We sell above-ground pools and pool supplies online, direct to households. We want our own suction pool cleaner: one that roams the pool floor on the pump's suction and sends the dirt to the pool's filter.

1. It runs on the pool's filter pump alone, at 53 to 72 L/min and up to 0.3 bar of suction. Nothing electrical goes in the water.
2. It cleans the floor of a 5.5 m round pool in 4 hours, unattended. It must not pin itself to the floor, and must free itself from walls and ladders.
3. It takes sand, leaves and hard debris up to 6 mm.
4. It must not mark a vinyl liner.
5. It joins 1 1/2 in push-fit pool hose with 38.1 mm male ends. Include the lead end of the hose. The further sections, which make it 9.75 m in all, and the flow valve at the skimmer come from our range.
6. The hose must not wind up as the cleaner turns. Owners lift the cleaner out by the hose, with a pull of up to 40 N.
7. It weighs under 2 kg without the further hose sections.
8. Assembled, but without hose, it fits a carton of 600 x 400 x 450 mm inside, and survives a 0.8 m drop in it. Breakage in transit is our largest cause of returns.
9. It lasts two seasons in chlorinated water and sun, and leaves no rust or stain.
10. The owner can change the part that wears fastest at home, without tools. Closures must stand an over-eager hand, 6 N·m.
11. We expect 50,000 a year, at a factory cost of no more than €20 with the lead end of the hose.

# The design

**What the suction has to do**

The pump gives 53 to 72 L/min, and that flow must move the cleaner, hold it down and carry the dirt. Three cases set the sizes: the lowest flow, at which it must still move; the full 0.3 bar, at which it must not stick; and a 40 N pull on the hose.

A turbine with wheels would steer better. But its blades sit in the debris stream, where a 6 mm stone can jam them, and a gear train with shafts and seals is hard to fit into €20. I choose a pulsing valve instead: a soft tube whose throat the flow sucks shut, and which then reopens. Each closure stops the water in the pipe above it, and the jolt moves the cleaner. No hinge or gear stands in the dirt.

**A throat that shuts itself**

The diaphragm is 45 Shore A silicone. Its throat is an ellipse of 37 by 11 mm with a 1.5 mm wall, moulded half closed, so each lip moves only 5.5 mm. At 53 L/min the water runs there at 2.7 m/s (883 cm³/s through 3.23 cm²). Suction reaches the room round the tube from the inner pipe's far end, where the water is slower, at 1.7 m/s. The throat is then up to 0.023 bar lower (½ x 1000 x (2.73² - 1.66²) Pa), before losses, and this shuts it. I estimate closure at about 32 L/min, which needs a flow bench.

The inner pipe holds about 0.157 kg of water. Stopped from 1.86 m/s, it gives 0.29 N·s, enough to move 1.6 kg at 0.18 m/s if none is lost.

**Why the pipe leans at 45 degrees**

The cleaner is packed standing on its disc, so that the soft disc isn't bent in store. An upright pipe would jolt the cleaner only up and down, and at this length would stand 500 mm tall, too high for the carton. At 30 degrees from the floor the cleaner would be about 590 mm long and leave no room for padding. At 45 degrees it is 521 mm long and 376 mm high, and 70% of the jolt acts along the floor.

**A disc that holds but cannot seal**

A wide disc sweeps dirt to the mouth and steadies the head. The 400 mm carton sets its diameter at 355 mm, with 22 mm a side for padding. If it sealed, 0.3 bar over its 316 mm floor ring would pin it with about 2,350 N. So it has 16 windows, four relief holes and 24 ribs up to 1.8 mm high, which keep a way open when the disc is drawn down. I estimate a hold of up to 55 N in a pulse, still to be tested.

The disc is 2.4 mm TPU, soft enough to flex over stones, with two grooves for folding at a wall. Its edge lies in a 3.1 mm groove of the footpad and turns freely there. The footpad is TPU too, so only soft material bears on the floor. Its eight channels are 6.8 mm high and give about 930 mm², nearly three times the throat.

**An open body that holds no air**

A closed shell looks simple, but every 100 cm³ of trapped air lifts 1 N, most of what the ballast weighs under water. The body is therefore an open leaf of five louvres on a 2 mm middle web. It is one ASA moulding, parted on its middle plane, with a slide for the cassette's way and one for the underside. One piece saves a welding step, which serves the cost aim.

The hose floats and lifts the tail, so about 0.15 kg of zinc sits there. Zinc would corrode in pool water, so two ASA covers are cemented round it through the web.

**Letting the hose turn**

The whole cassette of pipes, chamber and diaphragm turns in the body with the hose. Under a 40 N pull, a plain flange would drag with 0.19 N·m (0.2 x 40 N x 23.8 mm). Sixteen 4 mm balls cut this to about 0.02 N·m, at a friction coefficient of 0.02. They are acetal, which can't rust. Disc, swivel and deflector are all passive, so there is no drive torque to size. The silicone wiper that seals the cassette to the body adds drag that must be measured.

**Keeping the pipe off walls**

A ring 310 mm across turns freely on the pipe and keeps it at least 136 mm off a wall beside it. It turns as it runs along the wall, so it scrapes less. It is impact-grade PP, because a thin ring on four spokes breaks easily in a dropped carton. Six lips at its lower end sit between two ridges of the pipe.

**Pipes, threads and hose**

The inner pipe is PP, with a bore of 23 to 26 mm from the draft of its two cores. The gap round it is narrowest at its mouth, 1.3 mm, so grit that enters falls on through. The outer pipe is ASA. Its 15 degree cone closes a split acetal ring on the inner pipe, and an O-ring seals its thread.

A hand nut with a 62 x 3 mm thread holds the cassette. Its thread runs in an acetal insert, which keeps an unscrewing core out of the large body mould. Two keys take 6 N·m into the body at 88 N each (6 N·m / (2 x 34 mm)).

The hose is blown LDPE with a TPE cuff moulded over its end. The cuff is a push fit on a spigot that tapers to 38.1 mm. Balls and O-ring are bought. There are no cables.

**Assembly and the owner's repair**

Covers and ballast go into the body first, then the insert, footpad and disc. The diaphragm goes on the inner pipe, and its retaining ring follows. Nose and chamber are snapped and cemented, and the inner pipe is drawn in from below. The compression ring follows, then the outer pipe with its bearing and nut. The cassette goes into the body, and deflector and hose go on last.

To change the diaphragm, the owner gives the hand nut just over six turns, draws out the cassette, unscrews the outer pipe and pushes the inner pipe out through the nose. No tool is needed.

**Check against the brief**

- Pump only, 53 to 72 L/min: no electrics, met; pulsing over the range to be tested.
- 5.5 m pool in 4 hours: to be tested. I estimate 3 m/min, which sweeps 24 m² roughly ten times over (720 m x 0.32 m), on a random path.
- Not pinning itself, and freeing itself from walls and ladders: to be tested in a pool.
- 6 mm debris: the channels pass it when new, but 0.8 mm of sole wear uses up the margin. If two seasons take more, the channels must be deeper and the disc's seat higher. The disc must also flex to let it in. To be tested, as are sand and leaves, which could bridge the channels.
- Liner: only TPU touches the floor, but the PP ring also rubs on the wall; marking to be tested on both.
- Hose fit: met, 38.1 mm at the spigot's tip and at the hose's far end.
- Hose not winding up: free swivel; drag to be tested.
- 40 N lift: the insert's four latches take 10 N each in a pull along the pipe. I estimate that the cuff and the hose's stub together hold 120 N when new; it will loosen with wear, and needs a catch if it then holds less than 40 N. If the disc sticks to the floor, its 5.6 mm lap in the footpad and the footpad's lip on the body take the pull. To be tested.
- Under 2 kg: 1.6 kg by estimate, with 0.3 m of hose. The other 0.7 m of the first section adds about 0.15 kg (0.7 m x 138 mm x 1.67 mm x 0.92 g/cm³, where 1.67 mm is the 1.2 mm wall with its corrugations laid flat), which makes 1.75 kg; met on that figure.
- Carton: met, 521 x 355 x 376 mm in 600 x 400 x 450 mm. Drop: to be tested.
- Two seasons: to be tested. Strong chlorine attacks acetal, so every acetal piece needs a soak test. The ballast depends on its cemented lap. No piece is of iron, so none can rust; staining is to be tested. For the sun, UV-stabilised grades of PP, LDPE, TPU, TPE and acetal must still be chosen.
- Home repair without tools: no step needs one; the hand forces are to be tested. 6 N·m on the nut: about 5 MPa on the keys (88 N on 1.2 x 14 mm), where ASA yields at about 40 MPa; met for the keys. The preload in the nut's thread and skirt must still be worked out. 6 N·m on the outer pipe's thread, which only the cone stops: the hoop stress in the pipe is to be calculated, then tested.
- €20 at 50,000 a year: not costed; pieces, tools and assembly must be priced before release. The 21 different pieces that need their own tools are the main risk.

design.py (build123d, millimetres) builds the pieces and their assembly, and ends with product, the parts list, where each made piece names the folder of its shop programs. Its other words: bodies: what moves as one, the first standing still; joins: how the copies of a body hold; joints: a tree, each at 0 in the pose drawn; order: each copy with the way it comes from, and how far; show: about six seconds of the product at work; comes_out: pulls right out; limbs: a latch, tab or flap that bends as part of its piece; yearly: how many are made in a year; spec: the ratings, loads, sizes and flows of such a product; tools: tool points with their payload. Part 1 of 2:

FILE: design.py
"""Suction-side pool cleaner: a pulsing diaphragm in a swivelling cassette, in a louvred body on a flat disc."""

import math
from functools import cache

from build123d import *


# Pieces on the pipe axis are built along their own z. A station s counts along that axis from above the disc's centre.
PIPE_ANGLE = 45
AXIS_HEIGHT = 33
DRAFT = 1.0
CORE_DRAFT = 0.5
FACE_SLOPE = 4  # of shoulders that side jaws form
SHUT_OFF = 5  # of faces on which one half of a mould closes on the other
PLAY = 0.3

# Disc
DISC_R = 177.5
DISC_T = 2.4
DISC_SEAT_Z = 8.3  # of its underside at the foot
DISC_FLAT_R, DISC_STEP = 79, 0.4
DISC_FLOOR_R = (158, 160)  # the ring on which it lies
DISC_RIM_R, DISC_RIM_RISE, DISC_BEAD_W = 161, 2.4, 3
DISC_EDGE_Z = DISC_RIM_RISE + DISC_T / 2
WINDOW_PAIRS, WINDOW_SPLIT = 8, 18.5
WINDOW_R, WINDOW_DEPTH, WINDOW_ARC = 153, 15, 11
RELIEF_HOLES, RELIEF_R, RELIEF_D = 4, 88, 13
FLEX_GROOVE_Y, FLEX_GROOVE_L, FLEX_GROOVE_W, FLEX_GROOVE_DEPTH = 28, 270, 5.5, 0.8
RIBS, RIB_R, RIB_W, RIB_H = 24, (66, 144), 1.6, 1.8
SHORT_RIB_R, RIB_CLEAR = 86, 0.2
DISC_CLOCK = 14

# Footpad: half outlines from the nose to the tail, as (x, y)
PAD_OUTLINE = [(-66, 29), (-20, 68), (34, 68), (63, 48), (61, 40), (77.5, 28.5)]
PAD_SHOULDER = [(-62.5, 27.5), (-18.5, 64.5), (33, 64.5), (59, 46.5), (57, 38.5), (74, 26.5)]
PAD_LIP = [(-51, 24), (-14.5, 54), (28.5, 54), (52, 39), (54, 37.5), (69, 28)]
PAD_Z, PAD_EDGE_ROUND = (27.7, 34.5), 3
NECK_R = 52
NECK_WALL = 2.2
GROOVE_R = 46
GROOVE_Z = (DISC_SEAT_Z - 0.2, DISC_SEAT_Z + DISC_T + 0.5)
MOUTH_R = 43
CHANNELS, CHANNEL_W, REAR_CHANNEL_W, CHANNEL_DEPTH = 8, 16, 30, 6.8
LUG_X, LUG_Y, LUG_WALL = (15, 34), 66, 3
HEEL_X, HEEL_Y = 55, 40

# Body: the deck that the footpad is stretched over
DECK_OUTLINE = [(-49, 23), (-14, 52), (28, 52), (67, 27)]
TONGUE_OUTLINE = [(-60, 27), (-18, 62), (31, 62), (56, 46), (55, 39), (72, 28)]
RECESS_OUTLINE = [(-49, 23), (-14, 52), (25, 52), (63, 27)]
DECK_Z, DECK_CROWN = 36, 0.2
DECK_WALL = 3
TONGUE_Z = (30, 33)

# Body: the leaf, as (x, z)
WALL, WEB_T, BAY_ROUND, EDGE_ROUND, ROOT_ROUND = 2.3, 2, 1, 0.8, 1.3
LEAF_REACH = 44
LEAF_DRAFT = 0.55
FRONT_LEG_X, FRONT_LEG_Z = -42, 42
FRONT_BAND = [(-62, FRONT_LEG_Z), (3, 158), (124, 212.5)]
NOTCH = (181.5, 155)
HORN = (226, 179)
REAR_BAND = [(218, 124), (203, 90.5), (162, 54), (130, 46), (90, 42), (50, 41)]
LOUVRES, LOUVRE_Z, LOUVRE_PITCH = 5, 62, 30
POCKET_WALL = [(129, 62), (143, 75), (152, 92)]
SPINE = [(-54.5, 56), (-56, 95), (-3, 167), (50, 203.5), (80, 201.5)]
SPINE_T, SPINE_BLEND = 3.6, 2.5
WEB_GAP = 46
# Half width of the leaf: a row for each station, a column for each offset across the pipe axis
FLANK_OFFSETS = [-120, -60, 0, 60, 120]
FLANK_ROWS = {-50: [16, 18, 21, 22, 21], 10: [21, 25, 28, 27, 25], 70: [21, 28, 34, 34, 31],
              130: [21, 31, 39, 38, 34], 190: [18, 30, 40, 40, 37], 270: [12, 22, 37, 39, 37]}

# Body: socket and collar on the pipe axis
SOCKET_R, SOCKET_TOP = 25.7, 23
SOCKET_BORE, SOCKET_FOOT = 22.5, -45
SEAT_R, SEAT_S = 16.5, (-5, -2.2)
COLLAR_R, COLLAR_S = 36.2, (175, 214)
COLLAR_BORE = 33.4
LOUVRE_HOLES = [(24.2, SOCKET_TOP), (26.5, 42), (31, 62), (32.5, 110)]
LATCHES, LATCH_W, LATCH_S, BARB = 4, 11, (178.5, 183.3), 0.7
KEY_W, KEY_R, KEY_S = 6, 34.6, 200

# Weight in the tail
COVER_WALL, COVER_LIP, COVER_PLAY, COVER_LAP = 2.8, 1.2, 0.2, 6
COVER_FACE, COVER_FALL = (160, -28.5, 83), (0.15, -0.12)
COVER_CORNER, COVER_ROOT = 2.2, 1.4
BALLAST_WALL, BALLAST_PLAY = 4.5, 0.3
CRADLE_AT, CRADLE_T = (167, LOUVRE_Z + LOUVRE_PITCH / 2), 1

# Thread insert, hand nut and lock collar. Both threads are moulded, six turns long, and drawn plain with their play
NUT_THREAD, THREAD_PITCH, THREAD_PLAY = 62, 3, 0.35
NUT_THREAD_S = 199
INSERT_R, INSERT_TOP = 36.5, 217.5
NUT_R, NUT_TOP, DOME_S, DOME_R = 35.4, 247.5, 230.5, 45  # nut and lock collar share one dome
NUT_FOOT = (NUT_R + 0.2, INSERT_TOP + 0.5)
NUT_DECK_T, NUT_INSIDE, NUT_SLEEVE_BORE, NUT_HUB_TOP = 3, 29.3, 27.2, 238
SKIRT_T, SKIRT_GAP_TOP = 2.3, 231
FLUTES, FLUTE_R, FLUTE_FLOOR, FLUTE_LEAN = 8, 14, (32.9, 237), 13.5
CAP_TOP, CAP_SEAM = 261, 0.4
SCALLOP_R, SCALLOP_FLOOR, SCALLOP_LEAN = 9, (24.3, 257.5), 36
CAP_NOTCHES, CAP_NOTCH_W, CAP_NOTCH_R = 2, 5, 28.5
CAP_FINGERS, CAP_FINGER_T, CAP_SLOT, CAP_SLOT_L = 6, 1.5, 3, 13
NUT_CLOCK, CAP_CLOCK = -22, -165

# Swivel bearing
BALLS, BALL_D, BALL_CIRCLE_R = 16, 4, 23.8
CAGE_T, CAGE_PEG_D = 1.3, 2.4
RACE_R, RACE_T, RACE_SLOPE = 26.8, 3.4, 1.5
RACE_TOP = INSERT_TOP - BALL_D - 0.04
BALL_S = (RACE_TOP + INSERT_TOP) / 2
JOURNAL_R = 20.6
WASHER_R, WASHER_T, END_FLOAT = 25, 2, 0.3
HOOK_S, HOOK_L, HOOK_DEPTH = NUT_HUB_TOP + WASHER_T + END_FLOAT, 3.3, 0.7

# Cassette chamber
NOSE_R, NOSE_BORE, NOSE_S = 22, 18.5, (5, 31)
NOSE_LIP_R, NOSE_LIP_L = 20.1, 3
CHAMBER_R, BAND_R = 27.5, 28
CHAMBER_WALL, JOINT_S, JOINT_R = 2.5, (76, 92), 25.3
CATCHES, CATCH_PITCH, CATCH_W, CATCH_S = 3, 8.5, 4.5, (80, 84)
PANEL_W, PANEL_S = 20, (93, 144)
TOP_BAND_S = (155, 179)
CHAMBER_NECK_R, GLAND_S, CHAMBER_TOP = 26.6, 198.8, 206
LEDGE_R, LEDGE_S, VENTS, VENT_W = 14.6, (175, 178.5), 6, 8
CASSETTE_CLOCK = -19

# Pipes
PIPE_R, PIPE_S = 19, (182.5, 467)
PIPE_BORE, PIPE_CORES_MEET = 15.55, 458
PIPE_THREAD, TAKE_UP = 46, 1
SPIGOT_S, SPIGOT_R = 391, (19.7, 19.05)  # 38.1 at its tip, for the cuff of 1 1/2 in pool cleaner hose
RIDGE_R = 19.9
GUIDES, GUIDE_R, GUIDE_L = 4, 2.2, 16
ORING_CORD, ORING_SQUEEZE, ORING_S, ORING_GROOVE_W = 2, 0.4, 202.6, 2.7
GLAND_R = PIPE_THREAD / 2 + ORING_CORD - ORING_SQUEEZE
INNER_R, INNER_BORE, INNER_S = 14.25, 13, (131, 464)
INNER_BARB, STOP_R, STOP_T = 0.6, 15.6, 1.6
CLAMP_MOUTH_R, CLAMP_ANGLE, CLAMP_TOP, CLAMP_PINCH = 18.8, 15, 187, 0.04
BEAD_S, BEAD_DEPTH, BEAD_L = 181.5, 0.5, 2.2
CLAMP_FLUTES, CLAMP_FLUTE_W, CLAMP_FLUTE_FLOOR, CLAMP_KEY_L, SPLIT_W = 7, 8.5, 15.7, 2.5, 4

# Diaphragm; its waist as (s, half width, half height, wall). It widens as it flattens, so that its wall bends and needn't stretch
DIAPHRAGM_S, DIAPHRAGM_R, OUTLET_R = (0.3, 149), 17.8, 17
WAIST = [(19, 17.2, 17, 2.8), (33, 17.8, 13.8, 2.8), (46, 19.3, 9.4, 2.5), (59, 20.2, 7.3, 1.7), (73, 20.2, 7, 1.5),
         (88, 20.2, 7.4, 1.5), (102, 19.6, 8.6, 1.5), (115, 18.1, 12, 1.8), (128, 16, 15.4, 2.3)]
THROAT_S = 73
SEAL_RIBS, SEAL_RIB_PITCH, SEAL_SQUEEZE, END_GRIP = 4, 3, 0.8, 0.5
WIPER_R, WIPER_T, WIPER_PRESS = (17.6, 20.2), 1.1, 0.5
STIFFENERS, STIFFENER_PITCH, STIFFENER_T = 5, 4, 1.6
STIFFENER_BACK = [(7.5, 102), (14.5, 113), (16.3, 126)]
RETAINER_R, RETAINER_S = (16, 17.6), (139, 144)

# Deflector
DEFLECTOR_S, DEFLECTOR_R, DEFLECTOR_RIM = 280, 152, (7.5, 6.5)
SPOKES, SPOKE_D, SPOKE_BLEND = 4, 5, 16
HUB_R, HUB_WALL, HUB_HALF, HUB_FLANGE_R = 27.6, 2.3, 17, 31.5
FINGERS, FINGER_SLOT, FINGER_L, FINGER_LIP = 12, 2.8, 10.5, 2
HUB_SHUT_OFF = 3.5
DEFLECTOR_CLOCK = -42

# Hose and cuff: 0.3 m of the first 1 m section; the rest of its 9.75 m and the flow valve at the skimmer are left out
CUFF_S, CUFF_R, CUFF_MOUTH_R, CUFF_CONE_L, CUFF_BLEND = 430, 25.7, 21.5, 16.5, 25
GRIP, STUB_S, CUFF_LIP_T = 0.3, (443, 449), 1.5
HOSE_S, HOSE_SAG = 454.5, 5.5
HOSE_R, HOSE_WALL, HOSE_PITCH, HOSE_DEPTH, HOSE_LAND, CORRUGATIONS = 23.7, 1.2, 5.4, 2.2, 0.8, 50
HOSE_END_L = 36

AXIS = Location((0, 0, AXIS_HEIGHT), (0, 90 - PIPE_ANGLE, 0))


def lean(depth, angle=CORE_DRAFT):
    return depth * math.tan(math.radians(angle))


def on_axis(s, across=0.0, y=0.0):
    """The point at station s, so far across the pipe axis toward the front band."""
    return (AXIS * Pos(-across, y, s)).position


def polygon(points, plane=Plane.XZ):
    """A closed outline; on the default plane it is a half section (r, s) to revolve."""
    area = sum(a[0] * b[1] - b[0] * a[1] for a, b in zip(points, points[1:] + points[:1]))
    with BuildSketch(plane) as sketch:
        Polygon(*(points if area > 0 else points[::-1]), align=None)
    return sketch.sketch


def plan(half, z, grow=0.0):
    """A symmetric outline at height z. Its ends are a shallow V, as draft across the middle plane."""
    (x0, y0), (x1, y1) = half[0], half[-1]
    points = [(x0 - lean(y0, LEAF_DRAFT), 0), *half, (x1 + lean(y1, LEAF_DRAFT), 0), *[(x, -y) for x, y in half[::-1]]]
    with BuildSketch(Plane.XY.offset(z)) as sketch:
        add(polygon(points, Plane.XY))
        if grow:
            offset(amount=grow, kind=Kind.INTERSECTION)
    return sketch.sketch


def spigot_r(s):
    return SPIGOT_R[0] + (SPIGOT_R[1] - SPIGOT_R[0]) * (s - SPIGOT_S) / (PIPE_S[1] - SPIGOT_S)


# ---------------------------------------------------------------- disc and foot


def disc_underside():
    return [(GROOVE_R + 0.4, DISC_SEAT_Z), (DISC_FLAT_R, DISC_SEAT_Z), (DISC_FLOOR_R[0], 0), (DISC_FLOOR_R[1], 0)]


def disc_section():
    """The disc falls from its seat to the floor, and lies there along its windows. Its rim is raised a step, and rides over what lies in its way."""
    seat_top, rim_top = DISC_SEAT_Z + DISC_T, DISC_RIM_RISE + DISC_T
    with BuildSketch(Plane.XZ) as section:
        with BuildLine():
            Polyline((DISC_R, rim_top), (DISC_R - DISC_BEAD_W, rim_top), (DISC_R - DISC_BEAD_W - 0.5, rim_top - DISC_STEP), (DISC_RIM_R + 1.5, rim_top), (DISC_RIM_R, DISC_T), (DISC_FLOOR_R[0], DISC_T),
                     (DISC_FLAT_R + DISC_STEP, seat_top - DISC_STEP), (DISC_FLAT_R, seat_top), (GROOVE_R + 0.5, seat_top), *disc_underside(),
                     (DISC_RIM_R + 1.5, 0.3), (DISC_RIM_R + 4, DISC_RIM_RISE), (DISC_R, DISC_RIM_RISE), close=True)
        make_face()
        fillet(section.vertices().group_by(Axis.X)[-1], DISC_T / 4)
    return section.sketch


def under_disc(depth):
    """The room under the disc, and so far into its wall."""
    line = [(r, z + depth) for r, z in disc_underside()[1:3]]
    return polygon([(0, DISC_SEAT_Z + depth), *line, (DISC_FLOOR_R[0], -DISC_T), (0, -DISC_T)])


def disc_openings():
    """The pairs of windows along the rim, and the relief holes."""
    angles = [(k + 0.5) * 360 / WINDOW_PAIRS + side * WINDOW_SPLIT / 2 for k in range(WINDOW_PAIRS) for side in (-1, 1)]
    with BuildSketch() as window:
        Circle(WINDOW_R + WINDOW_DEPTH / 2 + 0.3)
        Circle(WINDOW_R - WINDOW_DEPTH / 2 - 0.3, mode=Mode.SUBTRACT)
        Polygon((0, 0), *[(DISC_R, side * lean(DISC_R, WINDOW_ARC / 2)) for side in (-1, 1)], align=None, mode=Mode.INTERSECT)
        fillet(window.vertices(), 1)
    with BuildPart() as openings:
        with BuildSketch(Plane.XY.offset(-0.5)):
            with Locations(*[Rot(0, 0, angle) for angle in angles]):
                add(window.sketch)
        extrude(amount=2 * DISC_T, taper=SHUT_OFF)
        with BuildSketch(Plane.XY.offset(DISC_SEAT_Z - DISC_T)):
            with PolarLocations(RELIEF_R, RELIEF_HOLES):
                Circle(RELIEF_D / 2 + 0.3)
        extrude(amount=2 * DISC_T, taper=SHUT_OFF)
    return openings.part


def make_disc():
    # Low ribs clear the floor at rest, and keep a way from the windows to the foot when suction draws the disc down
    with BuildPart() as ribs:
        with BuildSketch(Plane.XY.offset(DISC_SEAT_Z)):
            # Three to each pair of windows. The long ones pass the relief holes on both sides; the middle one stays clear of the grooves.
            for k, inner in enumerate((RIB_R[0], SHORT_RIB_R, RIB_R[0])):
                with PolarLocations((inner + RIB_R[1]) / 2, WINDOW_PAIRS, start_angle=(k + 0.5) * 360 / RIBS):
                    SlotOverall(RIB_R[1] - inner, RIB_W + 0.2)
        extrude(amount=RIB_CLEAR - DISC_SEAT_Z, taper=DRAFT)
        revolve(under_disc(DISC_T / 3), Axis.Z, mode=Mode.INTERSECT)
        revolve(under_disc(-RIB_H), Axis.Z, mode=Mode.SUBTRACT)
    # Two grooves let the disc fold where the floor meets the wall
    with BuildPart() as grooves:
        revolve(under_disc(FLEX_GROOVE_DEPTH), Axis.Z)
        with BuildSketch():
            with Locations((0, FLEX_GROOVE_Y), (0, -FLEX_GROOVE_Y)):
                SlotOverall(FLEX_GROOVE_L, FLEX_GROOVE_W + 0.6)
        extrude(amount=DISC_SEAT_Z + DISC_T, taper=3, mode=Mode.INTERSECT)
    with BuildPart() as disc:
        revolve(disc_section(), Axis.Z)
        add(ribs.part)
        add([disc_openings(), grooves.part], mode=Mode.SUBTRACT)
    return disc.part


@cache
def footpad_room():
    """The hollow of the footpad from the mouth up, with the slot for the deck's tongue."""
    inside = NECK_R - NECK_WALL
    with BuildPart() as room:
        revolve(polygon([(0, GROOVE_Z[0]), (MOUTH_R, GROOVE_Z[0]), (GROOVE_R - NECK_WALL, GROOVE_Z[1] + 2), (inside - 0.5, GROOVE_Z[1] + 4), (inside, TONGUE_Z[0] + 1), (0, TONGUE_Z[0] + 1)]), Axis.Z)
        extrude(plan(TONGUE_OUTLINE, TONGUE_Z[0], 0.05), amount=TONGUE_Z[1] - TONGUE_Z[0])
        extrude(plan(DECK_OUTLINE, TONGUE_Z[0] + 1, PLAY), amount=10)
    return room.part


def make_footpad():
    edge = polygon([*PAD_OUTLINE, *[(x, -y) for x, y in PAD_OUTLINE[::-1]]], Plane.XY)
    with BuildPart() as rim:
        with BuildSketch(Plane.XY.offset(PAD_Z[0])) as outline:
            add(edge)
            fillet(outline.vertices(), PAD_EDGE_ROUND + 1)
        extrude(amount=PAD_Z[1] - PAD_Z[0])
        fillet(rim.faces().sort_by(Axis.Z)[-1].edges(), PAD_EDGE_ROUND)
        fillet(rim.faces().sort_by(Axis.Z)[0].edges(), PAD_EDGE_ROUND / 2)
        # The lip rises from the rim to the level of the deck.
        with BuildSketch(Plane.XY.offset(PAD_Z[1])):
            add(polygon([*PAD_SHOULDER, *[(x, -y) for x, y in PAD_SHOULDER[::-1]]], Plane.XY))
        with BuildSketch(Plane.XY.offset(DECK_Z)):
            add(polygon([*PAD_LIP, *[(x, -y) for x, y in PAD_LIP[::-1]]], Plane.XY))
        loft(ruled=True)
    low, high = GROOVE_Z
    with BuildPart() as pad:
        add(rim.part)
        revolve(polygon([(0, 0), (NECK_R - 1.5, 0), (NECK_R, 1.5), (NECK_R, low), (GROOVE_R, low), (GROOVE_R, high), (NECK_R - 0.5, high), (NECK_R, high + 0.5), (NECK_R, PAD_Z[0] + 1), (0, PAD_Z[0] + 1)]), Axis.Z)
        # The lugs and heels keep the disc flat behind the foot; the lugs are open toward the tail.
        x0, x1 = LUG_X
        lug = [(0, NECK_R - 2), (x0, NECK_R - 4), (x0 + LUG_WALL, NECK_R - 5), (x0 + LUG_WALL, LUG_Y - LUG_WALL), (x1, LUG_Y - LUG_WALL + 0.3), (x1, LUG_Y - 0.3), (x0, LUG_Y), (x0, NECK_R + 0.5), (0, NECK_R + 0.2)]
        heel = [(x1 - 3, HEEL_Y), (HEEL_X, HEEL_Y - 0.3), (HEEL_X, HEEL_Y - LUG_WALL + 0.3), (x1, HEEL_Y - LUG_WALL)]
        for side in (-1, 1):
            for block in (lug, heel):
                extrude(polygon([(x, side * y) for x, y in block], Plane.XY.offset(high)), amount=PAD_Z[0] + 2 - high)
        add(footpad_room(), mode=Mode.SUBTRACT)
        revolve(polygon([(0, 0), (GROOVE_R + 0.8, 0), (GROOVE_R + 0.4, CHANNEL_DEPTH - 1.5), (MOUTH_R, low), (0, low)]), Axis.Z, mode=Mode.SUBTRACT)
        with BuildSketch():
            with PolarLocations(GROOVE_R, CHANNELS):
                Rectangle(24, CHANNEL_W)
            with Locations((GROOVE_R - 2, 0)):
                Rectangle(28, REAR_CHANNEL_W)
        extrude(amount=CHANNEL_DEPTH, taper=5, mode=Mode.SUBTRACT)
    return pad.part


# ---------------------------------------------------------------- body


def leaf_outline():
    """The leaf's outside on the middle plane: front leg and band, top plate, horn, rear band and leg."""
    foot_z, leg_x = TONGUE_Z[0] - 4, REAR_BAND[-1][0]
    with BuildSketch() as leaf:
        with BuildLine():
            Polyline((leg_x, foot_z), (FRONT_LEG_X, foot_z), (FRONT_LEG_X, FRONT_LEG_Z), FRONT_BAND[0])
            ThreePointArc(*FRONT_BAND)
            Polyline(FRONT_BAND[-1], NOTCH, HORN)
            arc = ThreePointArc(HORN, *REAR_BAND[:2])
            for point in REAR_BAND[2:]:
                arc = TangentArc(arc @ 1, point, tangent=arc % 1)
            Line(REAR_BAND[-1], (leg_x, foot_z))
        make_face()
        for corner, radius in ((FRONT_BAND[0], 7), (FRONT_BAND[-1], 2), (HORN, 4), (NOTCH, 1), ((FRONT_LEG_X, FRONT_LEG_Z), 1), (REAR_BAND[-1], 1)):
            fillet(leaf.vertices().sort_by_distance(corner)[0], radius)
    return leaf.sketch


@cache
def bays():
    """The openings between the louvres as they are at LEAF_REACH from the middle plane; the first is the weight's pocket."""
    with BuildSketch() as sketch:
        add(leaf_outline())
        offset(amount=-WALL - lean(LEAF_REACH, LEAF_DRAFT))
        with Locations(*[(0, LOUVRE_Z + k * LOUVRE_PITCH) for k in range(LOUVRES)]):
            Rectangle(4 * HORN[0], WALL, mode=Mode.SUBTRACT)
        with BuildLine(mode=Mode.PRIVATE) as wall:
            ThreePointArc(*POCKET_WALL)
        SlotArc(wall.edges()[0], WALL - 0.2, mode=Mode.SUBTRACT)
        with Locations((0, DECK_Z - DECK_WALL / 2)):
            Rectangle(4 * HORN[0], 20, align=(Align.CENTER, Align.MAX), mode=Mode.SUBTRACT)
    return sketch.faces().sort_by_distance((COVER_FACE[0], COVER_FACE[2]))


def rounded(face, radius):
    """The outline with its corners and tips rounded."""
    return Face(face.outer_wire().offset_2d(-radius, Kind.INTERSECTION).offset_2d(radius, Kind.ARC))


def tapered(face, start, end, angle):
    """An outline (x, z) drawn at y = start and shrinking by its draft on the way to y = end."""
    flat = face if face.normal_at().Z > 0 else -face
    solid = Solid.extrude_taper(flat, (0, 0, abs(end - start)), angle)
    placed = solid.moved(Plane.XZ.location)
    return (placed if end < start else placed.mirror(Plane.XZ)).translate((0, start, 0))


def flanks():
    """The lens that the leaf's edges lie on: widest round the cassette, slim at nose and tail."""
    sections = []
    for s, widths in FLANK_ROWS.items():
        near, far = ([on_axis(s, t, side * w) for t, w in zip(FLANK_OFFSETS, widths)] for side in (-1, 1))
        sections.append(Wire([Edge.make_spline(near, parameters=FLANK_OFFSETS), Edge.make_line(near[-1], far[-1]),
                              Edge.make_spline(far[::-1], parameters=FLANK_OFFSETS), Edge.make_line(far[0], near[0])]))
    return Solid.make_loft(sections)


def deck_step(outline, top):
    """One step of the deck, crowned by its draft."""
    with BuildPart() as step:
        extrude(plan(outline, TONGUE_Z[0]), amount=10)
        edge = top - lean(PAD_OUTLINE[1][1], LEAF_DRAFT)
        extrude(polygon([(-PAD_OUTLINE[1][1], 0), (PAD_OUTLINE[1][1], 0), (PAD_OUTLINE[1][1], edge), (0, top), (-PAD_OUTLINE[1][1], edge)], Plane.YZ), amount=100, both=True, mode=Mode.INTERSECT)
    return step.part


def insert_keys(play, top):
    """Two keys take the hand nut's torque from the insert into the collar."""
    with BuildPart() as keys:
        with BuildSketch(Plane.XY.offset(top)):
            with PolarLocations(KEY_R - 1.25, 2):
                Rectangle(2.5 + 2 * play, KEY_W + 2 * play)
        extrude(amount=KEY_S - 2 * play - top, taper=CORE_DRAFT)
    return keys.part


@cache
def body_bore(play=0.0):
    """The way of the cassette: seat, socket, the holes in the louvres, collar, and the seat of the insert's flange."""
    seat, free = COLLAR_S[1], 80
    profile = [(SEAT_R, SEAT_S[0]), (SEAT_R + 0.3, SEAT_S[1]), (SOCKET_BORE - lean(SOCKET_TOP), SEAT_S[1]), (SOCKET_BORE, SOCKET_TOP - 1), (SOCKET_BORE + 0.8, SOCKET_TOP), *LOUVRE_HOLES,
               (COLLAR_BORE - lean(seat - 165), 165), (COLLAR_BORE, seat), (INSERT_R + PLAY, seat), (INSERT_R + PLAY + lean(free), seat + free)]
    with BuildPart() as bore:
        revolve(polygon([(0, SEAT_S[0]), *[(r - play, s) for r, s in profile], (0, seat + free)]), Axis.Z)
        add(insert_keys(0.2, seat + 1))
    return bore.part.moved(AXIS)


@cache
def body_mouth():
    """The socket's inside below the seat."""
    with BuildPart() as mouth:
        revolve(polygon([(0, SEAT_S[0]), (SOCKET_R - 3.8, SEAT_S[0]), (SOCKET_R - 3.3, SOCKET_FOOT), (0, SOCKET_FOOT)]), Axis.Z)
    return mouth.part.moved(AXIS)


@cache
def deck_recess():
    """The deck is cored out from below, along the pipe axis as the mouth is. At the tail it stops short, to leave the tongue a full root."""
    depth = DECK_Z - DECK_WALL - TONGUE_Z[0]
    with BuildPart() as recess:
        loft([plan(RECESS_OUTLINE, TONGUE_Z[0], -DECK_WALL), plan(RECESS_OUTLINE, TONGUE_Z[0] + depth, -DECK_WALL - 0.3).translate((lean(depth, 90 - PIPE_ANGLE), 0, 0))], ruled=True)
        with Locations(AXIS * Pos(0, 0, SOCKET_TOP - 3)):
            Cone(SOCKET_R + 0.9, SOCKET_R + 4, 30, align=(Align.CENTER, Align.CENTER, Align.MIN), mode=Mode.SUBTRACT)
    return recess.part


def spine():
    """The fin along the front band, with a round back and a blend at its root."""
    with BuildSketch(Plane.XZ) as outline:
        with BuildLine():
            back = ThreePointArc(*SPINE[1:4])
            TangentArc(SPINE[1], SPINE[0], tangent=-(back % 0))
            TangentArc(SPINE[3], SPINE[4], tangent=back % 1)
            ThreePointArc(SPINE[-1], (FRONT_BAND[1][0] + 1, FRONT_BAND[1][1] - 1), SPINE[0])
        make_face()
    band = Edge.make_three_point_arc(*[(x, 0, z) for x, z in FRONT_BAND])
    toe, flank, top = SPINE_T / 2 + SPINE_BLEND, SPINE_T / 2 - 0.1, band.radius + SPINE_BLEND
    with BuildPart() as blend:
        with BuildSketch(Plane(band.arc_center)):
            with BuildLine():
                left = RadiusArc((band.radius - 0.15, -toe), (top, -flank), 1.3 * SPINE_BLEND)
                right = mirror(left, Plane.XZ)
                Polyline(left @ 0, (band.radius - 0.5, -toe), (band.radius - 0.5, toe), right @ 0)
                Line(left @ 1, right @ 1)
            make_face()
        revolve(axis=Axis(band.arc_center, (0, 1, 0)))
        extrude(outline.sketch.translate((0.8, 0, -0.8)), amount=2 * toe, both=True, mode=Mode.INTERSECT)
    with BuildPart() as fin:
        extrude(outline.sketch, amount=SPINE_T / 2, both=True)
        fillet(fin.edges().filter_by(GeomType.CIRCLE).sort_by(SortBy.LENGTH)[:-2], SPINE_T / 2 - 0.3)
        add(blend.part)
    return fin.part


def louvre(k, grow):
    """The plate of louvre k as its draft runs on the far side, so much thicker on each face."""
    level = LOUVRE_Z + k * LOUVRE_PITCH
    half = [(y, WALL / 2 + grow + lean(LEAF_REACH - y, LEAF_DRAFT)) for y in (-LEAF_REACH, LEAF_REACH)]
    with BuildPart() as plate:
        extrude(polygon([*[(y, level + z) for y, z in half], *[(y, level - z) for y, z in half[::-1]]], Plane.YZ), amount=HORN[0], both=True)
    return plate.part


def latch_windows():
    """The windows for the insert's latches. Those at the front and the rear are formed from the sides, the front one above the top louvre."""
    height, middle = LATCH_S[1] - LATCH_S[0], sum(LATCH_S) / 2
    with BuildPart() as far_side:
        with BuildSketch(Plane((0, COLLAR_R + 1, middle), x_dir=(1, 0, 0), z_dir=(0, -1, 0))):
            Rectangle(LATCH_W + 1, height + 0.3)
        extrude(amount=6, taper=DRAFT)
        with BuildSketch(Plane((0, 24, middle), x_dir=(1, 0, 0), z_dir=(0, -1, 0))):
            with GridLocations(2 * COLLAR_R - 3, 0, 2, 1):
                Rectangle(5.3, height + 0.6)
        extrude(amount=24, taper=LEAF_DRAFT)
    with BuildPart() as windows:
        add(far_side.part.moved(AXIS))
        add(louvre(LOUVRES - 1, 0.1), mode=Mode.SUBTRACT)
        mirror(about=Plane.XZ)
    return windows.part


def socket():
    """The socket for the cassette's nose, with the fillet in which it meets the deck. Below its seat it ends at the deck's underside."""
    radius, rim, reach = lambda s: SOCKET_R - lean(SOCKET_TOP - s), SOCKET_TOP - 0.8, SOCKET_R + 2.4
    heel, back = on_axis(SEAT_S[0], (TONGUE_Z[0] - on_axis(SEAT_S[0]).Z) / math.cos(math.radians(PIPE_ANGLE))), on_axis(SEAT_S[0], -60)
    deck = [(y, DECK_Z + DECK_CROWN - 0.04 - lean(y, LEAF_DRAFT)) for y in (-LEAF_REACH, LEAF_REACH)]
    with BuildPart() as tube:
        revolve(AXIS * polygon([(0, SOCKET_FOOT), *[(radius(s), s) for s in (SOCKET_FOOT, -SOCKET_FOOT)], (0, -SOCKET_FOOT)]), AXIS.z_axis)
        extrude(polygon([*deck, (LEAF_REACH, DECK_Z - DECK_WALL / 2), (-LEAF_REACH, DECK_Z - DECK_WALL / 2)], Plane.YZ), amount=HORN[0], both=True)
        fillet([edge for edge in tube.edges().filter_by(GeomType.ELLIPSE) if edge.center().Z > DECK_Z - 1], ROOT_ROUND)
        split(bisect_by=Plane.XZ, keep=Keep.BOTTOM)
        mirror(about=Plane.XZ)
        revolve(AXIS * polygon([(0, SOCKET_FOOT - 1), (reach, SOCKET_FOOT - 1), (reach, rim - 0.6), (SOCKET_BORE, SOCKET_TOP), (0, SOCKET_TOP)]), AXIS.z_axis, mode=Mode.INTERSECT)
        extrude(polygon([(-90, heel.Z), (heel.X, heel.Z), (back.X, back.Z), (back.X, -60), (-90, -60)]), amount=LEAF_REACH, both=True, mode=Mode.SUBTRACT)
    return tube.part


def collar():
    """The collar round the thread insert, with the fillets in which it meets the two upper louvres and the top plate."""
    low, top, reach = COLLAR_S[0], COLLAR_S[1] - 1, COLLAR_R + 2.3
    plate = top - WALL / 2
    with BuildSketch(Plane.XZ) as cove:
        Polygon((0, plate - 3), (COLLAR_R - 0.04, plate - 3), (COLLAR_R - 0.04, plate), (reach - 0.3, plate), (COLLAR_R, top - 0.3), (0, top - 0.3), align=None)
        fillet(cove.vertices().sort_by_distance((COLLAR_R, plate))[0], ROOT_ROUND + 0.3)
    with BuildPart() as tube:
        with Locations(AXIS * Pos(0, 0, low)):
            Cylinder(COLLAR_R, 2 * low)
        add([louvre(k, -0.04) for k in (LOUVRES - 2, LOUVRES - 1)])
        fillet(tube.edges().filter_by(GeomType.ELLIPSE), ROOT_ROUND)
        split(bisect_by=Plane.XZ, keep=Keep.BOTTOM)
        mirror(about=Plane.XZ)
        revolve(AXIS * polygon([(0, low - 0.6), (COLLAR_BORE - 1, low - 0.6), (reach, low + 0.35), (reach, top), (0, top)]), AXIS.z_axis, mode=Mode.INTERSECT)
        revolve(AXIS * cove.sketch, AXIS.z_axis)
    return tube.part


@cache
def make_body():
    gap = [(SOCKET_TOP - 2, 0), (SOCKET_TOP - 2, WEB_GAP), (COLLAR_S[0] + 1, WEB_GAP), (COLLAR_S[0] + 1, -WEB_GAP), (SOCKET_TOP + 36, -WEB_GAP), (SOCKET_TOP - 2, -7)]
    with BuildPart() as body:
        add([tapered(leaf_outline().face(), 0, side * LEAF_REACH, LEAF_DRAFT) for side in (-1, 1)])
        add([tapered(rounded(bay, BAY_ROUND), side * LEAF_REACH, 0, LEAF_DRAFT) for bay in bays() for side in (-1, 1)], mode=Mode.SUBTRACT)
        add(flanks(), mode=Mode.INTERSECT)
        for side in (0, -1):
            flank = body.faces().filter_by(GeomType.BSPLINE).sort_by(SortBy.AREA)[-2:].sort_by(Axis.Y)[side]
            fillet(flank.edges(), EDGE_ROUND)
        # The middle web stands back from the cassette, and leaves a lip round the weight's pocket.
        with BuildSketch(Plane.XZ):
            add(leaf_outline())
            offset(amount=-WALL / 2)
            add(polygon([(on_axis(s, t).X, on_axis(s, t).Z) for s, t in gap], Plane.XY), mode=Mode.SUBTRACT)
            add(pocket_outline(COVER_LIP), mode=Mode.SUBTRACT)
        extrude(amount=WEB_T / 2, both=True)
        add(spine())
        split(bisect_by=Plane.XY.offset(DECK_Z - 1))
        add([deck_step(DECK_OUTLINE, DECK_Z + DECK_CROWN), deck_step(TONGUE_OUTLINE, TONGUE_Z[1])])
        add(deck_recess(), mode=Mode.SUBTRACT)
        add(socket())
        add(collar())
        add(latch_windows(), mode=Mode.SUBTRACT)
        add([body_bore(), body_mouth()], mode=Mode.SUBTRACT)
    return body.part


# ---------------------------------------------------------------- weight


def pocket_outline(inset):
    """The weight's pocket on the middle plane, so much smaller all round."""
    with BuildSketch() as sketch:
        add(bays()[0])
        offset(amount=-lean(LEAF_REACH, LEAF_DRAFT) - inset, kind=Kind.INTERSECTION)
    return sketch.sketch


def cover_plane(depth=0.0):
    """The near cover's face, which leans with the flank, or a plane so far behind it."""
    return Plane(COVER_FACE, z_dir=(COVER_FALL[0], -1, COVER_FALL[1])).offset(-depth)


def pocket_prism(inset, start, end, angle, corner=1.2):
    return tapered(rounded(pocket_outline(inset).face(), corner), start, end, angle)


@cache
def ballast_outside():
    with BuildPart() as slug:
        add(pocket_prism(COVER_WALL + BALLAST_PLAY, 0, -LEAF_REACH + 8, LEAF_DRAFT, COVER_CORNER - BALLAST_PLAY))
        split(bisect_by=cover_plane(COVER_WALL + BALLAST_PLAY), keep=Keep.BOTTOM)
        fillet(slug.faces().filter_by(GeomType.PLANE).sort_by(Axis.Y)[0].edges(), COVER_ROOT - BALLAST_PLAY)
    return slug.part


def make_ballast():
    """A zinc slug that fills both covers, cored from both sides to an even wall."""
    with BuildPart() as core:
        add(pocket_prism(COVER_WALL + BALLAST_PLAY + BALLAST_WALL, -LEAF_REACH + 8, -BALLAST_WALL / 2, DRAFT))
        fillet(core.faces().sort_by(Axis.Y)[-1].edges(), 0.4)
    with BuildPart() as ballast:
        add(ballast_outside())
        add(core.part, mode=Mode.SUBTRACT)
        mirror(about=Plane.XZ)
    return ballast.part


def cradle():
    """Crossed crush ribs in a cover, which take up the casting's scatter and keep it from rattling."""
    with BuildSketch() as cross:
        with Locations(CRADLE_AT):
            Rectangle(LEAF_REACH * 2, CRADLE_T)
            Rectangle(CRADLE_T, LEAF_REACH)
    with BuildPart() as ribs:
        add(tapered(cross.face(), -2 * COVER_LAP, -LEAF_REACH + 8, -CORE_DRAFT))
        add(ballast_outside(), mode=Mode.SUBTRACT)
    return ribs.part


@cache
def weight_cover_cup():
    """What both covers share, as on the near side: a cup that bears on the lip of the body's web."""
    reach = -LEAF_REACH + 8
    with BuildPart() as hollow:
        add(pocket_prism(COVER_WALL, COVER_LAP + WEB_T, reach, LEAF_DRAFT, COVER_CORNER))
        split(bisect_by=cover_plane(COVER_WALL), keep=Keep.BOTTOM)
        fillet(hollow.faces().filter_by(GeomType.PLANE).sort_by(Axis.Y)[0].edges(), COVER_ROOT)
        add(cradle(), mode=Mode.SUBTRACT)
    with BuildPart() as cup:
        add(pocket_prism(COVER_PLAY - lean(-reach, LEAF_DRAFT), reach, -WEB_T / 2, LEAF_DRAFT, COVER_CORNER))
        split(bisect_by=cover_plane(), keep=Keep.BOTTOM)
        fillet(cup.faces().filter_by(GeomType.PLANE).sort_by(Axis.Y)[0].edges(), 0.6)
    return cup.part, hollow.part


def make_near_weight_cover():
    cup, hollow = weight_cover_cup()
    with BuildPart() as cover:
        add(cup)
        # Its spigot passes through the web into the far cover
        add(pocket_prism(COVER_LIP + COVER_PLAY, -WEB_T / 2, WEB_T / 2 + COVER_LAP, CORE_DRAFT))
        add(hollow, mode=Mode.SUBTRACT)
    return cover.part


def make_far_weight_cover():
    cup, hollow = weight_cover_cup()
    with BuildPart() as cover:
        add(cup)
        add([hollow, pocket_prism(COVER_LIP + COVER_PLAY - 0.03, 0, -WEB_T / 2 - COVER_LAP - PLAY, CORE_DRAFT)], mode=Mode.SUBTRACT)
        mirror(about=Plane.XZ, mode=Mode.REPLACE)
    return cover.part


# ---------------------------------------------------------------- insert, nut and swivel


def insert_bore():
    thread_r, low = NUT_THREAD / 2, LATCH_S[0] + 0.2
    return [(thread_r + lean(NUT_THREAD_S - low), low), (thread_r, NUT_THREAD_S), (thread_r, INSERT_TOP - 0.6)]


def make_thread_insert():
    low, outside = insert_bore()[0][1], COLLAR_BORE - 0.5
    with BuildPart() as barbs:
        catch = LATCH_S[1] - 0.1
        revolve(polygon([(outside - 1, low + 1.4), (outside, low + 1.4), (COLLAR_BORE + BARB - 0.25, catch - 1.2), (COLLAR_BORE + BARB - 0.25, catch), (outside - 1, catch)]), Axis.Z)
        with BuildSketch(Plane.XY.offset(low)):
            with PolarLocations(outside, LATCHES):
                Rectangle(8, LATCH_W)
        extrude(amount=10, mode=Mode.INTERSECT)
    with BuildPart() as insert:
        revolve(polygon([(outside - 0.5, low), (outside, low + 1), (COLLAR_BORE - 0.2, COLLAR_S[1]), (INSERT_R, COLLAR_S[1]), (INSERT_R, INSERT_TOP - 0.6),
                         (INSERT_R - 0.6, INSERT_TOP), (NUT_THREAD / 2 + 0.6, INSERT_TOP), *insert_bore()[::-1]]), Axis.Z)
        add([barbs.part, insert_keys(0, COLLAR_S[1] + 1)])
        # A slot on each side frees each latch arm.
        with BuildSketch(Plane.XY.offset(low - 1)):
            with PolarLocations(outside, LATCHES):
                with Locations((0, LATCH_W / 2 + 1), (0, -LATCH_W / 2 - 1)):
                    Rectangle(10, 2)
        extrude(amount=NUT_THREAD_S - low - 1, mode=Mode.SUBTRACT)
    return insert.part


def dome(s):
    """The point (r, s) on the outside of hand nut and lock collar."""
    return NUT_R - DOME_R + math.sqrt(DOME_R ** 2 - (s - DOME_S) ** 2), s


def scallops(radius, floor, angle):
    """Round-ended hollows for the fingers. Their floor passes through (r, s), and leans in from there toward the top."""
    with BuildPart() as hollow:
        with BuildSketch(Plane.XZ):
            with BuildLine():
                side = Line((radius, 1.5 * radius), (radius, 0))
                end = JernArc(side @ 1, side % 1, radius, -70)
                Polyline(end @ 1, (0, (end @ 1).Y), (0, 1.5 * radius), side @ 0)
            make_face()
        revolve(axis=Axis.Z)
    place = Pos(floor[0], 0, floor[1]) * Rot(0, -angle, 0) * Pos(radius, 0, 0)
    return [Rot(0, 0, 360 * k / FLUTES) * place * hollow.part for k in range(FLUTES)]


def skirt_gap():
    """The nut is cored out from below, between its threaded sleeve and its skirt."""
    thread_r, skirt, draft = NUT_THREAD / 2 - THREAD_PLAY, NUT_R - SKIRT_T, lean(SKIRT_GAP_TOP - INSERT_TOP, 0.7)
    return [(thread_r, INSERT_TOP), (thread_r + draft, SKIRT_GAP_TOP - 0.6), (thread_r + draft + 0.6, SKIRT_GAP_TOP), (skirt - draft - 0.6, SKIRT_GAP_TOP), (skirt - draft, SKIRT_GAP_TOP - 0.6), (skirt, INSERT_TOP)]


def make_hand_nut():
    thread_r, deck, guide = NUT_THREAD / 2 - THREAD_PLAY, INSERT_TOP + NUT_DECK_T, JOURNAL_R + 0.25
    inside = [(NUT_INSIDE, NUT_TOP), (NUT_INSIDE - 0.2, SKIRT_GAP_TOP + 3), (NUT_INSIDE - 0.8, SKIRT_GAP_TOP), (NUT_INSIDE - 1, deck + 1), (NUT_INSIDE - 2, deck)]
    with BuildPart() as nut:
        with BuildSketch(Plane.XZ):
            with BuildLine():
                Polyline(dome(NUT_TOP), *inside, (guide + 4, deck), (guide + 3, deck + 1), (guide + 2.8, NUT_HUB_TOP), (guide + lean(NUT_HUB_TOP - INSERT_TOP), NUT_HUB_TOP),
                         (guide, INSERT_TOP + 0.5), (guide + 0.5, INSERT_TOP), (NUT_SLEEVE_BORE, INSERT_TOP), (NUT_SLEEVE_BORE + lean(INSERT_TOP - NUT_THREAD_S), NUT_THREAD_S + 0.5),
                         (NUT_SLEEVE_BORE + 0.7, NUT_THREAD_S), (thread_r - 1, NUT_THREAD_S), (thread_r, NUT_THREAD_S + 1), *skirt_gap(),
                         (NUT_FOOT[0] - 0.3, INSERT_TOP), NUT_FOOT, dome(DOME_S + 1))
                RadiusArc(dome(DOME_S + 1), dome(NUT_TOP), -DOME_R)
            make_face()
        revolve(axis=Axis.Z)
        add(scallops(FLUTE_R, FLUTE_FLOOR, FLUTE_LEAN), mode=Mode.SUBTRACT)
    return nut.part


def hook_profile(play=0.0):
    """The catch of the lock collar's fingers, and with play the upper wall of its groove in the pipe."""
    floor, top = JOURNAL_R - HOOK_DEPTH + 0.05 - play, HOOK_S + HOOK_L + play / 2
    return [(floor, top), (floor + HOOK_DEPTH, top + lean(HOOK_DEPTH, 35))]


def cap_hollow():
    """The lock collar's underside, from its fingers out to its foot."""
    finger, foot = JOURNAL_R + 0.2 + CAP_FINGER_T, NUT_TOP + CAP_SEAM
    return [(finger + 0.3, CAP_TOP - 7), (finger + 0.8, CAP_TOP - 6.5), (finger + 1.6, CAP_TOP - 6.5), (CAP_NOTCH_R - 1.6, foot + 2), (CAP_NOTCH_R - 0.8, foot)]


def make_lock_collar():
    """It closes the nut's dome. Its fingers snap into a groove of the outer pipe and keep the hand nut on it; it is prised off at its two notches."""
    bore, foot, (crest, root) = JOURNAL_R + 0.2, NUT_TOP + CAP_SEAM, hook_profile()
    with BuildPart() as collar:
        with BuildSketch(Plane.XZ):
            with BuildLine():
                Polyline(dome(CAP_TOP), (bore + lean(CAP_TOP - HOOK_S), CAP_TOP), (bore, root[1] + 0.1), root, crest, (crest[0] + 0.02, HOOK_S + 1.3), (bore, HOOK_S),
                         (bore + CAP_FINGER_T, HOOK_S), *cap_hollow(), (dome(foot + 1)[0] + 0.03, foot), dome(foot + 1))
                RadiusArc(dome(foot + 1), dome(CAP_TOP), -DOME_R)
            make_face()
        revolve(axis=Axis.Z)
        add(scallops(SCALLOP_R, SCALLOP_FLOOR, SCALLOP_LEAN), mode=Mode.SUBTRACT)
        with BuildSketch(Plane.XY.offset(HOOK_S)):
            with PolarLocations(bore, CAP_FINGERS):
                Rectangle(5, CAP_SLOT)
        extrude(amount=CAP_SLOT_L, taper=DRAFT, mode=Mode.SUBTRACT)
        with BuildSketch(Plane.XY.offset(foot + 1.5)):
            with PolarLocations(CAP_NOTCH_R + 4, CAP_NOTCHES, start_angle=180 / FLUTES):
                RectangleRounded(8, CAP_NOTCH_W, 2)
        extrude(amount=CAP_TOP - foot, taper=-2 * SHUT_OFF, mode=Mode.SUBTRACT)
    return collar.part


def make_thrust_washer():
    """A closed ring between the hand nut and the lock collar, which passes freely over the pipe's ridges."""
    bore = JOURNAL_R + 0.25
    with BuildPart() as washer:
        revolve(polygon([(bore + 0.3, 0), (WASHER_R - 0.1, 0), (WASHER_R, WASHER_T), (bore, WASHER_T), (bore + 0.03, 0.4)]), Axis.Z)
    return washer.part


def make_bearing_cage():
    """One of two like rings, face to face: the pegs of each are welded ultrasonically into the holes of the other."""
    with BuildPart() as cage:
        with BuildSketch():
            Circle(RACE_R)
            Circle(JOURNAL_R + 0.25, mode=Mode.SUBTRACT)
        extrude(amount=-CAGE_T)
        with PolarLocations(BALL_CIRCLE_R, BALLS):
            Sphere(BALL_D / 2 + 0.12, mode=Mode.SUBTRACT)
        with PolarLocations(BALL_CIRCLE_R, BALLS // 2, start_angle=180 / BALLS):
            Cylinder(CAGE_PEG_D / 2 + 0.04, CAGE_T - 0.1, align=(Align.CENTER, Align.CENTER, Align.MIN))
        with PolarLocations(BALL_CIRCLE_R, BALLS // 2, start_angle=-180 / BALLS):
            Cylinder(CAGE_PEG_D / 2, 4 * CAGE_T, mode=Mode.SUBTRACT)
    return cage.part


def make_ball():
    with BuildPart() as ball:
        Sphere(BALL_D / 2)
    return ball.part


# ---------------------------------------------------------------- cassette


def catch_places():
    return [(k - (CATCHES - 1) / 2) * CATCH_PITCH for k in range(CATCHES)]


def nose_inside():
    flare = JOINT_R - 2.2
    return [(NOSE_BORE + 0.3, NOSE_S[0]), (NOSE_BORE, NOSE_S[0] + 0.4), (NOSE_BORE + lean(NOSE_S[1]), NOSE_S[1] - 2), (flare - 1.2, 50), (flare - lean(JOINT_S[1] - 58), 58), (flare, JOINT_S[1] - 0.3)]


def make_chamber_nose():
    spigot, step = JOINT_R - 0.08, NOSE_S[0] + NOSE_LIP_L + 0.2
    with BuildPart() as barbs:
        revolve(polygon([(spigot - 1, CATCH_S[0] + 0.1), (spigot + BARB, CATCH_S[0] + 0.1), (spigot + BARB, CATCH_S[0] + 1.2), (spigot - 0.2, CATCH_S[1] - 0.2), (spigot - 1, CATCH_S[1] - 0.2)]), Axis.Z)
        with BuildSketch(Plane.XY.offset(JOINT_S[0])):
            with Locations(*[(x, 0) for x in catch_places()]):
                Rectangle(CATCH_W - 0.6, 4 * JOINT_R)
        extrude(amount=10, mode=Mode.INTERSECT)
    with BuildPart() as nose:
        with BuildSketch(Plane.XZ):
            with BuildLine():
                Polyline((CHAMBER_R, 67), (CHAMBER_R, JOINT_S[0] - 0.2), (spigot, JOINT_S[0]), (spigot, JOINT_S[1] - 1.3), (spigot - 0.6, JOINT_S[1] - 0.3), *nose_inside()[::-1],
                         (NOSE_LIP_R - 0.3, NOSE_S[0]), (NOSE_LIP_R, NOSE_S[0] + 0.4), (NOSE_LIP_R, step), (NOSE_R - 0.5, step + 0.1), (NOSE_R, step + 1), (NOSE_R, NOSE_S[1]))
                flare = Line((NOSE_R, NOSE_S[1]), (CHAMBER_R - 1.2, 57))
                TangentArc(flare @ 1, (CHAMBER_R, 67), tangent=flare % 1)
            make_face()
        revolve(axis=Axis.Z)
        add(barbs.part)
    return nose.part


def chamber_lower_bore():
    inside, shoulder = CHAMBER_R - CHAMBER_WALL, LEDGE_S[0] - 1.2
    return [(JOINT_R + 0.5, JOINT_S[0]), (JOINT_R + 0.1, JOINT_S[0] + 1), (JOINT_R - 0.04, JOINT_S[1]), (inside, JOINT_S[1] + 0.5), (inside - lean(shoulder - JOINT_S[1]), shoulder),
            (PIPE_THREAD / 2, LEDGE_S[0])]


def chamber_upper_bore():
    thread_r = PIPE_THREAD / 2
    return [(thread_r - 0.5, LEDGE_S[1]), (thread_r, LEDGE_S[1] + 0.5), (thread_r, GLAND_S), (GLAND_R - 0.03, GLAND_S), (GLAND_R + 0.03, CHAMBER_TOP - 1.3),
            (GLAND_R + 0.6, CHAMBER_TOP - lean(CHAMBER_NECK_R - GLAND_R - 0.6, FACE_SLOPE))]

def make_chamber():
    band = (JOINT_S[0] + 12, *TOP_BAND_S)
    with BuildPart() as skin:
        revolve(polygon([(CHAMBER_R - 0.4, PANEL_S[0] + 0.3), (BAND_R, PANEL_S[0]), (BAND_R, PANEL_S[1]), (CHAMBER_R - 0.4, PANEL_S[1] - 0.3)]), Axis.Z)
        with BuildSketch(Plane.XY.offset(PANEL_S[0])):
            Rectangle(PANEL_W, 4 * BAND_R)
        extrude(amount=PANEL_S[1] - PANEL_S[0], mode=Mode.INTERSECT)
    with BuildPart() as chamber:
        revolve(polygon([*chamber_lower_bore(), (LEDGE_R + 0.15, LEDGE_S[0]), (LEDGE_R, LEDGE_S[1]), *chamber_upper_bore(), (CHAMBER_NECK_R, CHAMBER_TOP), (CHAMBER_NECK_R, band[2] + 1),
                         (BAND_R, band[2] - 1), (BAND_R, band[1] + 0.2), (CHAMBER_R, band[1]), (CHAMBER_R, band[0] + 0.2), (BAND_R - 0.2, band[0]), (BAND_R - 0.2, JOINT_S[0])]), Axis.Z)
        add(skin.part, mode=Mode.SUBTRACT)
        for side in (-1, 1):
            with BuildSketch(Plane((0, side * (BAND_R + 1), sum(CATCH_S) / 2), x_dir=(1, 0, 0), z_dir=(0, -side, 0))):
                with Locations(*[(x, 0) for x in catch_places()]):
                    Rectangle(CATCH_W + 0.2, CATCH_S[1] - CATCH_S[0] + 0.2)
            extrude(amount=8, taper=DRAFT, mode=Mode.SUBTRACT)
        # Vents in the ledge let suction reach the room round the diaphragm. They open toward the long core, which doesn't turn.
        with BuildSketch(Plane.XY.offset(LEDGE_S[0])):
            with PolarLocations(LEDGE_R + 4, VENTS):
                Rectangle(12, VENT_W + 0.2)
            Circle(PIPE_THREAD / 2 - 0.6, mode=Mode.INTERSECT)
        extrude(amount=LEDGE_S[1] - LEDGE_S[0], taper=2, mode=Mode.SUBTRACT)
    return chamber.part


def waist(inside):
    with BuildPart() as tube:
        for s, wide, high, wall in WAIST:
            with BuildSketch(Plane((0, 0, s), x_dir=(0, 1, 0), z_dir=(0, 0, 1))):
                Ellipse(wide - inside * wall + 0.01, high - inside * wall)
        loft()
    return tube.part


WIPER_TIP = (WIPER_R[1], SEAT_S[1] - WIPER_PRESS)


@cache
def diaphragm_passage():
    (low, top), (first, wide, _, wall), last = DIAPHRAGM_S, WAIST[0], WAIST[-1][0]
    mouth, outlet, tip = wide - wall + 0.6, INNER_R - END_GRIP, INNER_S[0]
    with BuildPart() as passage:
        add(waist(inside=True))
        revolve(polygon([(0, WIPER_TIP[1]), WIPER_TIP, (WIPER_R[0], low), (SEAT_R - 0.3, low + 0.5), (mouth + 0.2, low + 3), (mouth, first + 1), (mouth - 2, first + 3), (0, first + 3)]), Axis.Z)
        revolve(polygon([(0, last - 2), (outlet + 0.45, last - 2), (outlet, tip), (outlet + INNER_BARB, tip + 4), (outlet + INNER_BARB, tip + 5.5), (outlet, tip + 6),
                         (outlet, top - 1), (INNER_R + 0.4, top), (0, top)]), Axis.Z)
    return passage.part


def make_diaphragm():
    (low, top), face, groove = DIAPHRAGM_S, NOSE_S[0], RETAINER_R[0]
    first, rim, skirt = face + NOSE_LIP_L, NOSE_R - 0.5, NOSE_LIP_R - END_GRIP
    ribs = [p for k in range(SEAL_RIBS) for s in [first + k * SEAL_RIB_PITCH] for p in ((DIAPHRAGM_R, s), (NOSE_BORE + SEAL_SQUEEZE, s + 0.9), (NOSE_BORE + SEAL_SQUEEZE, s + 1.4), (DIAPHRAGM_R, s + 2.3))]
    inlet_end, outlet_start = first + SEAL_RIBS * SEAL_RIB_PITCH + 2, WAIST[-1][0] - 4
    # A thin wiper runs on the body's seat and seals the swivel. The flange hooks round the nose's lip, and the socket keeps it there.
    wiper = [(0, WIPER_TIP[1] + 0.1), (WIPER_TIP[0] - 1, WIPER_TIP[1] + 0.1), WIPER_TIP, (WIPER_TIP[0] + 0.7, WIPER_TIP[1] + 0.5), (WIPER_R[0] + 1.3 * WIPER_T, low)]
    flange = [(rim - 0.6, low), (rim, low + 0.6), (rim, first), (skirt + 0.5, first), (skirt, first - 0.6), (skirt, face), (DIAPHRAGM_R, face)]
    with BuildPart() as diaphragm:
        add(waist(inside=False))
        revolve(polygon([*wiper, *flange, *ribs, (DIAPHRAGM_R, inlet_end), (DIAPHRAGM_R - 3, inlet_end + 2), (0, inlet_end + 2)]), Axis.Z)
        revolve(polygon([(0, outlet_start - 1), (OUTLET_R, outlet_start), (OUTLET_R, RETAINER_S[0] - 0.1), (groove + 0.05, RETAINER_S[0]), (groove + 0.05, RETAINER_S[1]),
                         (groove + 0.35, RETAINER_S[1] + 0.3), (groove + 0.35, top - 3), (STOP_R, top), (0, top)]), Axis.Z)
        # Short ribs hold the outlet side open, so that the throat shuts ahead of them.
        for k in range(STIFFENERS):
            y = (k - (STIFFENERS - 1) / 2) * STIFFENER_PITCH
            half = [(math.sqrt(1 - (y / OUTLET_R) ** 2) * x, s) for x, s in STIFFENER_BACK]
            extrude(polygon([*half, *[(-x, s) for x, s in half[::-1]]], Plane.XZ.offset(y)), amount=STIFFENER_T / 2, both=True)
        add(diaphragm_passage(), mode=Mode.SUBTRACT)
    return diaphragm.part


def make_retaining_ring():
    """It comes down the inner pipe last, over the diaphragm's tapered end, and never passes the barb."""
    (bore, outside), half = RETAINER_R, (RETAINER_S[1] - RETAINER_S[0]) / 2 - 0.1
    upper = [(bore, 0), (bore + 0.03, half - 0.6), (bore + 0.4, half), (outside - 0.05, half), (outside, 0)]
    with BuildPart() as ring:
        revolve(polygon([*upper, *[(r, -z) for r, z in upper[-2:0:-1]]]), Axis.Z)
    return ring.part


def inner_pipe_bore():
    low, top = INNER_S
    return [(INNER_BORE, low), (INNER_BORE - lean((top - low) / 2), (low + top) / 2), (INNER_BORE, top)]


def bead(r):
    """The compression ring's bead and its groove in the inner pipe. Both flanks slope, so that a push frees the pipe once the cone is off."""
    return [(r, BEAD_S - BEAD_L / 2), (r - BEAD_DEPTH + 0.02, BEAD_S - 0.35), (r - BEAD_DEPTH, BEAD_S), (r - BEAD_DEPTH + 0.02, BEAD_S + 0.35), (r, BEAD_S + BEAD_L / 2)]


def make_inner_pipe():
    """The diaphragm is pushed on up to the lower stop, and the upper one meets the chamber's ledge: these two set the diaphragm's length."""
    (low, top), cuff, ledge = INNER_S, DIAPHRAGM_S[1], LEDGE_S[0]
    barb = [(INNER_R - 0.4, low), (INNER_R + INNER_BARB, low + 4), (INNER_R + INNER_BARB, low + 5.5), (INNER_R, low + 6)]
    stops = [(INNER_R, cuff), (STOP_R, cuff), (STOP_R, cuff + STOP_T), (INNER_R, cuff + STOP_T + 2.5), (INNER_R, ledge - STOP_T - 2.5), (STOP_R, ledge - STOP_T), (STOP_R, ledge), (INNER_R, ledge)]
    with BuildPart() as pipe:
        revolve(polygon([*barb, *stops, *bead(INNER_R), (INNER_R, top - 1.5), (INNER_R - 0.5, top), *inner_pipe_bore()[::-1]]), Axis.Z)
    return pipe.part


def clamp_cone(s):
    return CLAMP_MOUTH_R - lean(s - PIPE_S[0], CLAMP_ANGLE)


def make_compression_ring():
    """A split collet, which the outer pipe's cone closes on the inner pipe. Its flutes pass suction on to the chamber, and its key in a vent keeps it from twisting the diaphragm."""
    low, bore, widest = LEDGE_S[1], INNER_R - CLAMP_PINCH / 2, clamp_cone(BEAD_S) + CLAMP_PINCH
    with BuildPart() as ring:
        revolve(polygon([(bore + 0.5, low), (bore + 0.02, low + 0.8), *bead(bore), (bore + lean(CLAMP_TOP - BEAD_S), CLAMP_TOP), (clamp_cone(CLAMP_TOP) + CLAMP_PINCH, CLAMP_TOP), (widest, BEAD_S), (widest - 0.1, low)]), Axis.Z)
        with BuildSketch(Plane.XY.offset(low)):
            with Locations((-widest + 1.9, 0)):
                RectangleRounded(2.6, VENT_W - 1.5, 0.5)
        extrude(amount=-CLAMP_KEY_L, taper=5)
        with BuildSketch(Plane.XY.offset(BEAD_S)) as flutes:
            with PolarLocations(CLAMP_FLUTE_FLOOR + 3, CLAMP_FLUTES):
                RectangleRounded(6, CLAMP_FLUTE_W, 0.8)
            with Locations((INNER_R, 0)):
                Rectangle(6, SPLIT_W)
        for end in (low, CLAMP_TOP):
            extrude(flutes.sketch, amount=end - BEAD_S, taper=-DRAFT, mode=Mode.SUBTRACT)
    return ring.part


def outer_pipe_bore():
    """The gap round the inner pipe is narrowest at its mouth, so that grit which gets in falls on through."""
    (low, top), heel = PIPE_S, PIPE_BORE + lean(PIPE_CORES_MEET - PIPE_S[0])
    return [(CLAMP_MOUTH_R, low), (heel, low + lean(CLAMP_MOUTH_R - heel, 90 - CLAMP_ANGLE)), (PIPE_BORE, PIPE_CORES_MEET), (PIPE_BORE + lean(top - PIPE_CORES_MEET), top)]
